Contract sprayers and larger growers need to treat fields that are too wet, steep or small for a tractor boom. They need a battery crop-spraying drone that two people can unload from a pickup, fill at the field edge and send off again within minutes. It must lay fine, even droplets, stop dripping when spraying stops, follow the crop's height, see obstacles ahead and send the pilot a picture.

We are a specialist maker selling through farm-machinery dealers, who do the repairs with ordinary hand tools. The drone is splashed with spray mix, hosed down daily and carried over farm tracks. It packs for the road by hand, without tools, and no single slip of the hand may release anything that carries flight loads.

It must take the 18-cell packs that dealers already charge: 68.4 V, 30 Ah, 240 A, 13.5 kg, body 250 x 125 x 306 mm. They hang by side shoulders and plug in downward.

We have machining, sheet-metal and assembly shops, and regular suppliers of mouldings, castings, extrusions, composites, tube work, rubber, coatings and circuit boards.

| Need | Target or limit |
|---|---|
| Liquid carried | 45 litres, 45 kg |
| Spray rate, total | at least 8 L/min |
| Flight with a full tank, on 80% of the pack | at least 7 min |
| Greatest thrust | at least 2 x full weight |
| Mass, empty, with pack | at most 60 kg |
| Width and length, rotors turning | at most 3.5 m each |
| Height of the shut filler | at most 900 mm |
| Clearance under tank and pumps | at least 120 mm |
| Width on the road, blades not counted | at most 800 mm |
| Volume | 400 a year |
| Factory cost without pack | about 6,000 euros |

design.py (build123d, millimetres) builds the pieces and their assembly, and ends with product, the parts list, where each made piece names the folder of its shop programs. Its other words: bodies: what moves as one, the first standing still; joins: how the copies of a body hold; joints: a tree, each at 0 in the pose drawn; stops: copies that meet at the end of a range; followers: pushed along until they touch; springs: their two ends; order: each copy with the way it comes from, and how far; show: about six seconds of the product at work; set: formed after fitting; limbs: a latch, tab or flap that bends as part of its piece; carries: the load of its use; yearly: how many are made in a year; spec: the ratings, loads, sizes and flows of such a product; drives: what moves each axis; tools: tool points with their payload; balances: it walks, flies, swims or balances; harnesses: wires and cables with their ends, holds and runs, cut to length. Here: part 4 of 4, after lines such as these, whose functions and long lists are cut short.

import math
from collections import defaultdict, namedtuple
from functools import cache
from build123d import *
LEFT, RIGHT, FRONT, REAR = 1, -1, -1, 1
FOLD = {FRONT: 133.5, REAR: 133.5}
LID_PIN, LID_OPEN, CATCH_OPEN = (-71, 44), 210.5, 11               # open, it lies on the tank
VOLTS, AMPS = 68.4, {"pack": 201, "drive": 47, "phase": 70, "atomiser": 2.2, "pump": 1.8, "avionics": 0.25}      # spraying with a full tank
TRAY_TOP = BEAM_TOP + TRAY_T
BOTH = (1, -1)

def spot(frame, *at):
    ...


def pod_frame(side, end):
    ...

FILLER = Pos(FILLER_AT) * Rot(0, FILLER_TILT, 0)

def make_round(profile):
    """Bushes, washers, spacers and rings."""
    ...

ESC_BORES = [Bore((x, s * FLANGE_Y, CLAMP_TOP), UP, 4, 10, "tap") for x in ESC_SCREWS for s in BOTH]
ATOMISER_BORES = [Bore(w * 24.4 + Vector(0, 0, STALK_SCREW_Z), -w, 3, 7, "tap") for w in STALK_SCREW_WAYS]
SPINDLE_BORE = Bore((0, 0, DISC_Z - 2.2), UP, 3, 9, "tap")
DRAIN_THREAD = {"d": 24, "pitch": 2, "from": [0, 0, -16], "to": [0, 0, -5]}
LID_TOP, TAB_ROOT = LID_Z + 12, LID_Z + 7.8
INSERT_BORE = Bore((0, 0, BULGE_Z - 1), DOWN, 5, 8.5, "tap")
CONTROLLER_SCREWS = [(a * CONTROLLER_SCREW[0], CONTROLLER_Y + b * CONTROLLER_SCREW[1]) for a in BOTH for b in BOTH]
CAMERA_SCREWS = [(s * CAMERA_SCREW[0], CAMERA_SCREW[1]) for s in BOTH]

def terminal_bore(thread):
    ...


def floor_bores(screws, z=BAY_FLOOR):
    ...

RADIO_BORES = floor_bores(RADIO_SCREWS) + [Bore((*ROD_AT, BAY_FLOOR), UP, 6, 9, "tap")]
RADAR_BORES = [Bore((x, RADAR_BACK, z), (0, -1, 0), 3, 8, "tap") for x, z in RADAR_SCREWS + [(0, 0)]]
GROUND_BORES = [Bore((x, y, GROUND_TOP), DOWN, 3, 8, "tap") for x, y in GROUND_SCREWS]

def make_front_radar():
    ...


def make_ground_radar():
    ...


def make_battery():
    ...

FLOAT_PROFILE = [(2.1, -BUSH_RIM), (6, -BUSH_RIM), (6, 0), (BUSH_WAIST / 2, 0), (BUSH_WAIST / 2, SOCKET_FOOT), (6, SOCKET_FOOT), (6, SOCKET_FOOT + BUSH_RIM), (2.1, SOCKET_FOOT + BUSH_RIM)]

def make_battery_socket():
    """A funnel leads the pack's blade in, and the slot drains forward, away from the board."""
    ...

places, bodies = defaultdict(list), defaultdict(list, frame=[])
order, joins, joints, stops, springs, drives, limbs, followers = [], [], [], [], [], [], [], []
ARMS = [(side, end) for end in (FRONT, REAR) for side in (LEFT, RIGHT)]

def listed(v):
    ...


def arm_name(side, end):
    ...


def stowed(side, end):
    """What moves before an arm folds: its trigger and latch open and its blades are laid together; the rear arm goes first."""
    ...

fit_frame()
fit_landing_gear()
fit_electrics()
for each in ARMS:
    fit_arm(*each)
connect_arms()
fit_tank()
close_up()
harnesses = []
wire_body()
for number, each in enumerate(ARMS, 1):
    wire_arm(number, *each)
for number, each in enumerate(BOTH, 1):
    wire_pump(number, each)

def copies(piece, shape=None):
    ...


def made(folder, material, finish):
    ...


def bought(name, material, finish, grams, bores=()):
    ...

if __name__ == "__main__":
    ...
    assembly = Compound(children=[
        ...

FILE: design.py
        *copies("Camera lamp", make_round([(0, 0), (9, 0), (8, 2.5), (0, 3.5)])),  # Camera lamp
        *copies("Front radar", make_front_radar()),  # Front radar
        *copies("Ground radar", make_ground_radar()),  # Ground radar
        *copies("Battery", make_battery()),  # Battery
        *copies("Battery socket", make_battery_socket()),  # Battery socket
        *copies("Socket bush", make_round(FLOAT_PROFILE)),  # Socket bush
        *copies("ISO10511 M4"),  # ISO10511 M4
        *copies("ISO10511 M5"),  # ISO10511 M5
        *copies("ISO10511 M6"),  # ISO10511 M6
        *copies("ISO2338 5x40"),  # ISO2338 5x40
        *copies("ISO4762 M3x12"),  # ISO4762 M3x12
        *copies("ISO4762 M3x30"),  # ISO4762 M3x30
        *copies("ISO4762 M4x10"),  # ISO4762 M4x10
        *copies("ISO4762 M4x12"),  # ISO4762 M4x12
        *copies("ISO4762 M4x16"),  # ISO4762 M4x16
        *copies("ISO4762 M4x35"),  # ISO4762 M4x35
        *copies("ISO4762 M4x8"),  # ISO4762 M4x8
        *copies("ISO4762 M5x16"),  # ISO4762 M5x16
        *copies("ISO4762 M5x20"),  # ISO4762 M5x20
        *copies("ISO4762 M5x25"),  # ISO4762 M5x25
        *copies("ISO4762 M5x35"),  # ISO4762 M5x35
        *copies("ISO4762 M6x20"),  # ISO4762 M6x20
        *copies("ISO4762 M6x70"),  # ISO4762 M6x70
        *copies("ISO4762 M8x30"),  # ISO4762 M8x30
        *copies("ISO7380 M3x6"),  # ISO7380 M3x6
        *copies("ISO7380 M3x8"),  # ISO7380 M3x8
        *copies("ISO7380 M4x10"),  # ISO7380 M4x10
        *copies("ISO7380 M4x6"),  # ISO7380 M4x6
        *copies("ISO7380 M5x10"),  # ISO7380 M5x10
        *copies("ISO7380 M5x45"),  # ISO7380 M5x45
        *copies("ISO7380 M6x12"),  # ISO7380 M6x12
        *copies("ISO7380 M8x12"),  # ISO7380 M8x12
        *copies("ORING 14x2.5"),  # ORING 14x2.5
        *copies("TAPPING 2.9x9.5"),  # TAPPING 2.9x9.5
        *copies("TAPPING 3.5x13"),  # TAPPING 3.5x13
        *copies("TAPPING 4.2x16"),  # TAPPING 4.2x16
    ])

ALUMINIUM, HARD_ALLOY, NYLON = "aluminium 6061-T6", "aluminium 7075-T6", "PA6-GF30"
BLACK, PLASTIC, GREY = "#232326 anodised aluminium", "#242427 plastic", "#a6a7b0 plastic"
MOTOR = "frameless outer-rotor motor 138 x 25, 36N42P, 45 rpm/V, 69 V 2700 W"
CONTROLLER = "potted speed controller with arm lamp, 25 to 80 V, 70 A, 200 A peak, isolated PWM input"
BLADE = "folding propeller blade 56 x 20 inch, carbon-filled nylon, one of a balanced pair"
ATOMISER = "brushless atomiser motor with driver and liquid inlet, 80 V 150 W, 16000 rpm"
PUMP = "impeller pump with brushless motor, driver and strainer, 80 V 120 W, 8 L/min"
CAMERA = "FPV camera with two lamps, 12 V 10 W"
FOLDED = {joint: angle for side in BOTH for joint, angle in stowed(side, FRONT).items() if "fold" not in joint}

product = {
    "name": "Crop-spraying quadcopter",
    "yearly": 400,
    "pieces": {
        "Rail left": made("rail_left", ALUMINIUM, BLACK),
        "Rail right": made("rail_right", ALUMINIUM, BLACK),
        "Front corner left": made("front_corner_left", HARD_ALLOY, BLACK),
        "Front corner right": made("front_corner_right", HARD_ALLOY, BLACK),
        "Rear corner left": made("rear_corner_left", HARD_ALLOY, BLACK),
        "Rear corner right": made("rear_corner_right", HARD_ALLOY, BLACK),
        "Front leg socket left": made("front_leg_socket_left", ALUMINIUM, BLACK),
        "Front leg socket right": made("front_leg_socket_right", ALUMINIUM, BLACK),
        "Rear leg socket left": made("rear_leg_socket_left", ALUMINIUM, BLACK),
        "Rear leg socket right": made("rear_leg_socket_right", ALUMINIUM, BLACK),
        "Cross beam": made("cross_beam", ALUMINIUM, BLACK),
        "High clip": made("high_clip", NYLON, PLASTIC),
        "Low clip": made("low_clip", NYLON, PLASTIC),
        "Tank mount": made("tank_mount", ALUMINIUM, BLACK),
        "Battery guide": made("battery_guide", "acetal (POM)", PLASTIC),
        "Beam grommet": made("beam_grommet", "rubber EPDM", "black rubber"),
        "Root grommet": made("root_grommet", "rubber EPDM", "black rubber"),
        "Tip grommet": made("tip_grommet", "rubber EPDM", "black rubber"),
        "P-clip": bought("nylon P-clip, 8 mm", "PA6", PLASTIC, 1),
        "Leg": made("leg", ALUMINIUM, "#232326 paint"),
        "Crossbar": made("crossbar", ALUMINIUM, BLACK),
        "Tee cap": made("tee_cap", NYLON, PLASTIC),
        "Tee body": made("tee_body", NYLON, PLASTIC),
        "Radar saddle": made("radar_saddle", ALUMINIUM, BLACK),
        "Radar bracket": made("radar_bracket", "aluminium 5052-H32", BLACK),
        "Hinge base": made("hinge_base", HARD_ALLOY, BLACK),
        "Arm sleeve": made("arm_sleeve", HARD_ALLOY, BLACK),
        "Latch lever": made("latch_lever", "stainless steel 17-4PH", "stainless steel"),
        "Latch trigger": made("latch_trigger", "stainless steel 420", "blackened steel"),
        "Hinge pin": made("hinge_pin", "stainless steel 420", "stainless steel"),
        "Catch pin": made("catch_pin", "stainless steel 420", "stainless steel"),
        "Hinge bush": made("hinge_bush", "phosphor bronze", "bronze"),
        "Retainer": made("retainer", "stainless steel 303", "stainless steel"),
        "Latch spring": made("latch_spring", "stainless steel 304", "stainless steel"),
        "Front arm tube": bought("woven carbon tube 50 x 46 x 710, drilled", "carbon fibre", "#38383c plastic", 330),
        "Rear arm tube": bought("woven carbon tube 50 x 46 x 742, drilled", "carbon fibre", "#38383c plastic", 345),
        "Motor mount": made("motor_mount", ALUMINIUM, BLACK),
        "Motor base": made("motor_base", ALUMINIUM, BLACK),
        "Rotor ring": made("rotor_ring", "mild steel S235", "#1e1e20 paint"),
        "Rotor bell": made("rotor_bell", ALUMINIUM, BLACK),
        "Rotor shaft": made("rotor_shaft", "stainless steel 303", "stainless steel"),
        "Bearing spacer": made("bearing_spacer", "stainless steel 303", "stainless steel"),
        "Wave spring": bought("wave spring for a 35 mm bearing, 3.5 high when free, 90 N at 2", "stainless spring steel 301", "stainless steel", 1),
        "Stator": bought(MOTOR + ": wound stator", "electrical steel M270-35A", "steel", 860),
        "Winding": bought(MOTOR + ": wound stator", "copper", "copper", 480),
        "Magnets": bought(MOTOR + ": 42 magnets in their cage", "NdFeB", "nickel", 190),
        "Bearing outer ring": {"bought": "BEARING 6003"},
        "Bearing inner ring": {"bought": "BEARING 6003"},
        "Propeller hub": made("propeller_hub", HARD_ALLOY, BLACK),
        "Hub strap": made("hub_strap", HARD_ALLOY, BLACK),
        "Blade anticlockwise": bought(BLADE + ", anticlockwise", NYLON, "#414859 plastic", 293),
        "Blade clockwise": bought(BLADE + ", clockwise", NYLON, "#414859 plastic", 293),
        "Pivot sleeve": made("pivot_sleeve", "stainless steel 303", "stainless steel"),
        "Blade washer": made("blade_washer", "acetal (POM)", PLASTIC),
        "Friction washer": made("friction_washer", "acetal (POM)", PLASTIC),
        "Pod guard left": made("pod_guard_left", "PP", "#2c2c2f plastic"),
        "Pod guard right": made("pod_guard_right", "PP", "#2c2c2f plastic"),
        "Speed controller": bought(CONTROLLER, "aluminium", BLACK, 390, ESC_BORES),
        "Arm lamp": bought(CONTROLLER, "PC", "white plastic", 20),
        "Stalk knuckle left": made("stalk_knuckle_left", ALUMINIUM, BLACK),
        "Stalk knuckle right": made("stalk_knuckle_right", ALUMINIUM, BLACK),
        "Stalk": made("stalk", NYLON, PLASTIC),
        "Spray disc": made("spray_disc", "acetal (POM)", PLASTIC),
        "Atomiser": bought(ATOMISER, "aluminium", BLACK, 250, ATOMISER_BORES),
        "Atomiser spindle": bought(ATOMISER, "stainless steel 316", "stainless steel", 17, [SPINDLE_BORE]),
        "Drip valve": bought("plug-in check valve for 8 mm hose, opens at 0.3 bar", "PP", "#c9d3dc plastic", 6),
        "Disc spring": bought("disc spring 18 x 6.2 x 0.8, 1.5 high when free", "stainless spring steel 301", "stainless steel", 1.4),
        "Disc washer": bought("ISO 7093 washer 3.2 x 9", "stainless steel 304", "stainless steel", 0.4),
        "Tank": made("tank", "HDPE", "#f1f1f4 plastic"),
        "Tank insert": {**bought("closed knurled rivet nut M5, sealed under its head", "stainless steel 316", "stainless steel", 4, [INSERT_BORE]), "set": True},
        "Filler collar": made("filler_collar", "HDPE", "#55565b plastic"),
        "Filler lid": made("filler_lid", "PP", "#55565b plastic"),
        "Filler gasket": made("filler_gasket", "foam", "black rubber"),
        "Filler strainer": bought("basket strainer for an 80 mm throat, 50 mesh", "PP", "#55565b plastic", 22),
        "Port seal": bought("tank grommet for a 25 mm hole", "rubber FKM", "black rubber", 3),
        "Drain neck": {**bought("spin-weld drain neck M24 x 2", "HDPE", PLASTIC, 6), "threads": [{"male": True, **DRAIN_THREAD}]},
        "Drain cap": {**bought("screw cap M24 x 2 with sealing liner", "PP", PLASTIC, 5), "threads": [{"male": False, **DRAIN_THREAD}]},
        "Vent valve": bought("umbrella valve 17 mm, opens at 5 mbar", "rubber FKM", "black rubber", 0.5),
        "Lid pin": bought("ISO 8740 grooved pin 4 x 40", "stainless steel 303", "stainless steel", 4),
        "Pump left": bought(PUMP + ", left hand", "PP", PLASTIC, 380),
        "Impeller left": bought(PUMP + ", left hand", "PP", PLASTIC, 50),
        "Pump right": bought(PUMP + ", right hand", "PP", PLASTIC, 380),
        "Impeller right": bought(PUMP + ", right hand", "PP", PLASTIC, 50),
        "Flow meter": bought("flow meter with two outlets, 5 V, 0.3 to 10 L/min", "PP", PLASTIC, 70),
        "Nose hood": made("nose_hood", "ASA", GREY),
        "Nose pan": made("nose_pan", "ASA", GREY),
        "Tail hood": made("tail_hood", "ASA", GREY),
        "Tail pan": made("tail_pan", "ASA", GREY),
        "Signal board": made("signal_board", "FR4", "green plastic"),
        "Power board": made("power_board", "FR4", "black plastic"),
        "Pack terminal": bought("board power terminal M8, 36 pins, 300 A", "brass C360", "tin", 20, [terminal_bore(8)]),
        "Drive terminal": bought("board power terminal M5, 16 pins, 160 A", "brass C360", "tin", 5, [terminal_bore(5)]),
        "Controller tray": made("controller_tray", "aluminium 5052-H32", BLACK),
        "Flight controller": bought("sealed flight controller with damped gyros, compass, barometer and dual satellite receiver, 12 V 6 W", "aluminium", BLACK, 160,
                                    floor_bores(CONTROLLER_SCREWS, TRAY_TOP)),
        "Radio": bought("sealed 2.4 GHz control and video radio, 12 V 5 W", "aluminium", BLACK, 45, RADIO_BORES),
        "Rod aerial": {**bought("2.4 GHz rod aerial", "ABS", PLASTIC, 22), "threads": [{"male": True, "d": 6, "pitch": 1, "from": [0, 0, 0], "to": [0, 0, 9]}]},
        "Satellite aerial": bought("helical GNSS aerial with foot", "ABS", PLASTIC, 30),
        "Camera": bought(CAMERA, "ABS", "#161618 plastic", 130, floor_bores(CAMERA_SCREWS)),
        "Camera lamp": bought(CAMERA, "PC", "#f4f2e4 plastic", 3),
        "Front radar": bought("24 GHz obstacle radar, 12 V 3 W, CAN", "ABS", "#303034 plastic", 260, RADAR_BORES),
        "Ground radar": bought("24 GHz height radar, 12 V 2 W, CAN", "ABS", PLASTIC, 110, GROUND_BORES),
        "Battery": bought("lithium pack 18S 68.4 V 30 Ah 240 A, with protection, thermistor, fuse, switch and sprung latches", "PC", "#9a9694 plastic", 13500),
        "Battery socket": bought("blade socket for the pack, 100 V 300 A, with leads", "PBT-GF30 V0", PLASTIC, 110),
        "Socket bush": bought("mounting grommet for an 8 mm hole, with flanged steel sleeve for M4", "rubber EPDM", "black rubber", 1.5),
        # screws are zinc-flake 10.9 and go into metal with threadlocker, dowels are stainless, O-rings FKM and bearings 2RS C3
        **{size: {"bought": size} for size in places if size.split()[0].isupper()},
    },
    "bodies": dict(bodies),
    "joins": joins,
    "joints": joints,
    "stops": stops,
    "springs": springs,
    "limbs": [{"name": "lid catch", "of": "Filler lid-1", "box": [[65, -10, 18], [72, 10, TAB_ROOT - 0.5]], "at": listed(spot(FILLER, 68.8, 0, TAB_ROOT - 0.5)),
               "axis": [0, -1, 0], "range": [0, CATCH_OPEN]}, *limbs],
    "followers": followers,
    "drives": drives,
    "tools": [{"on": "Tank-1", "at": [0, -50, 500], "payload_kg": 45}],
    "balances": True,
    "harnesses": harnesses,
    "order": order,
    "show": [
        {"move": {"lid catch": CATCH_OPEN}, "seconds": 0.1},
        {"move": {"lid": 100}, "seconds": 0.4},
        {"move": {"lid": 0}, "seconds": 0.4},
        {"move": {"lid catch": 0}, "seconds": 0.1},
        {"move": {**{f"{arm_name(*a)} rotor": 1080 for a in ARMS}, **{f"{arm_name(*a)} disc": 2160 for a in ARMS}, "left pump": 1440, "right pump": 1440}, "seconds": 3, "steady": True},
        {"move": {f"{arm_name(*a)} stalk": 60 for a in ARMS}, "seconds": 0.4},
        {"move": {**{f"{arm_name(*a)} stalk": 0 for a in ARMS}, **{joint: angle + 1080 * ("rotor" in joint) for joint, angle in FOLDED.items()}}, "seconds": 0.8},
        {"move": {f"{arm_name(s, REAR)} fold": FOLD[REAR] for s in BOTH}, "seconds": 1},
        {"move": {f"{arm_name(s, FRONT)} fold": FOLD[FRONT] for s in BOTH}, "seconds": 1},
    ],
    "carries": [{"on": ["Tank-1"], "newtons": 450}],
    "spec": {"grams": 57000, "volts": VOLTS, "watts": 13700,
             "loads": [{"on": "Motor mount-3", "newtons": 590, "way": [0, 0, 1], "at": listed(pod_frame(LEFT, REAR).position)}]},       # one rotor's peak thrust
}
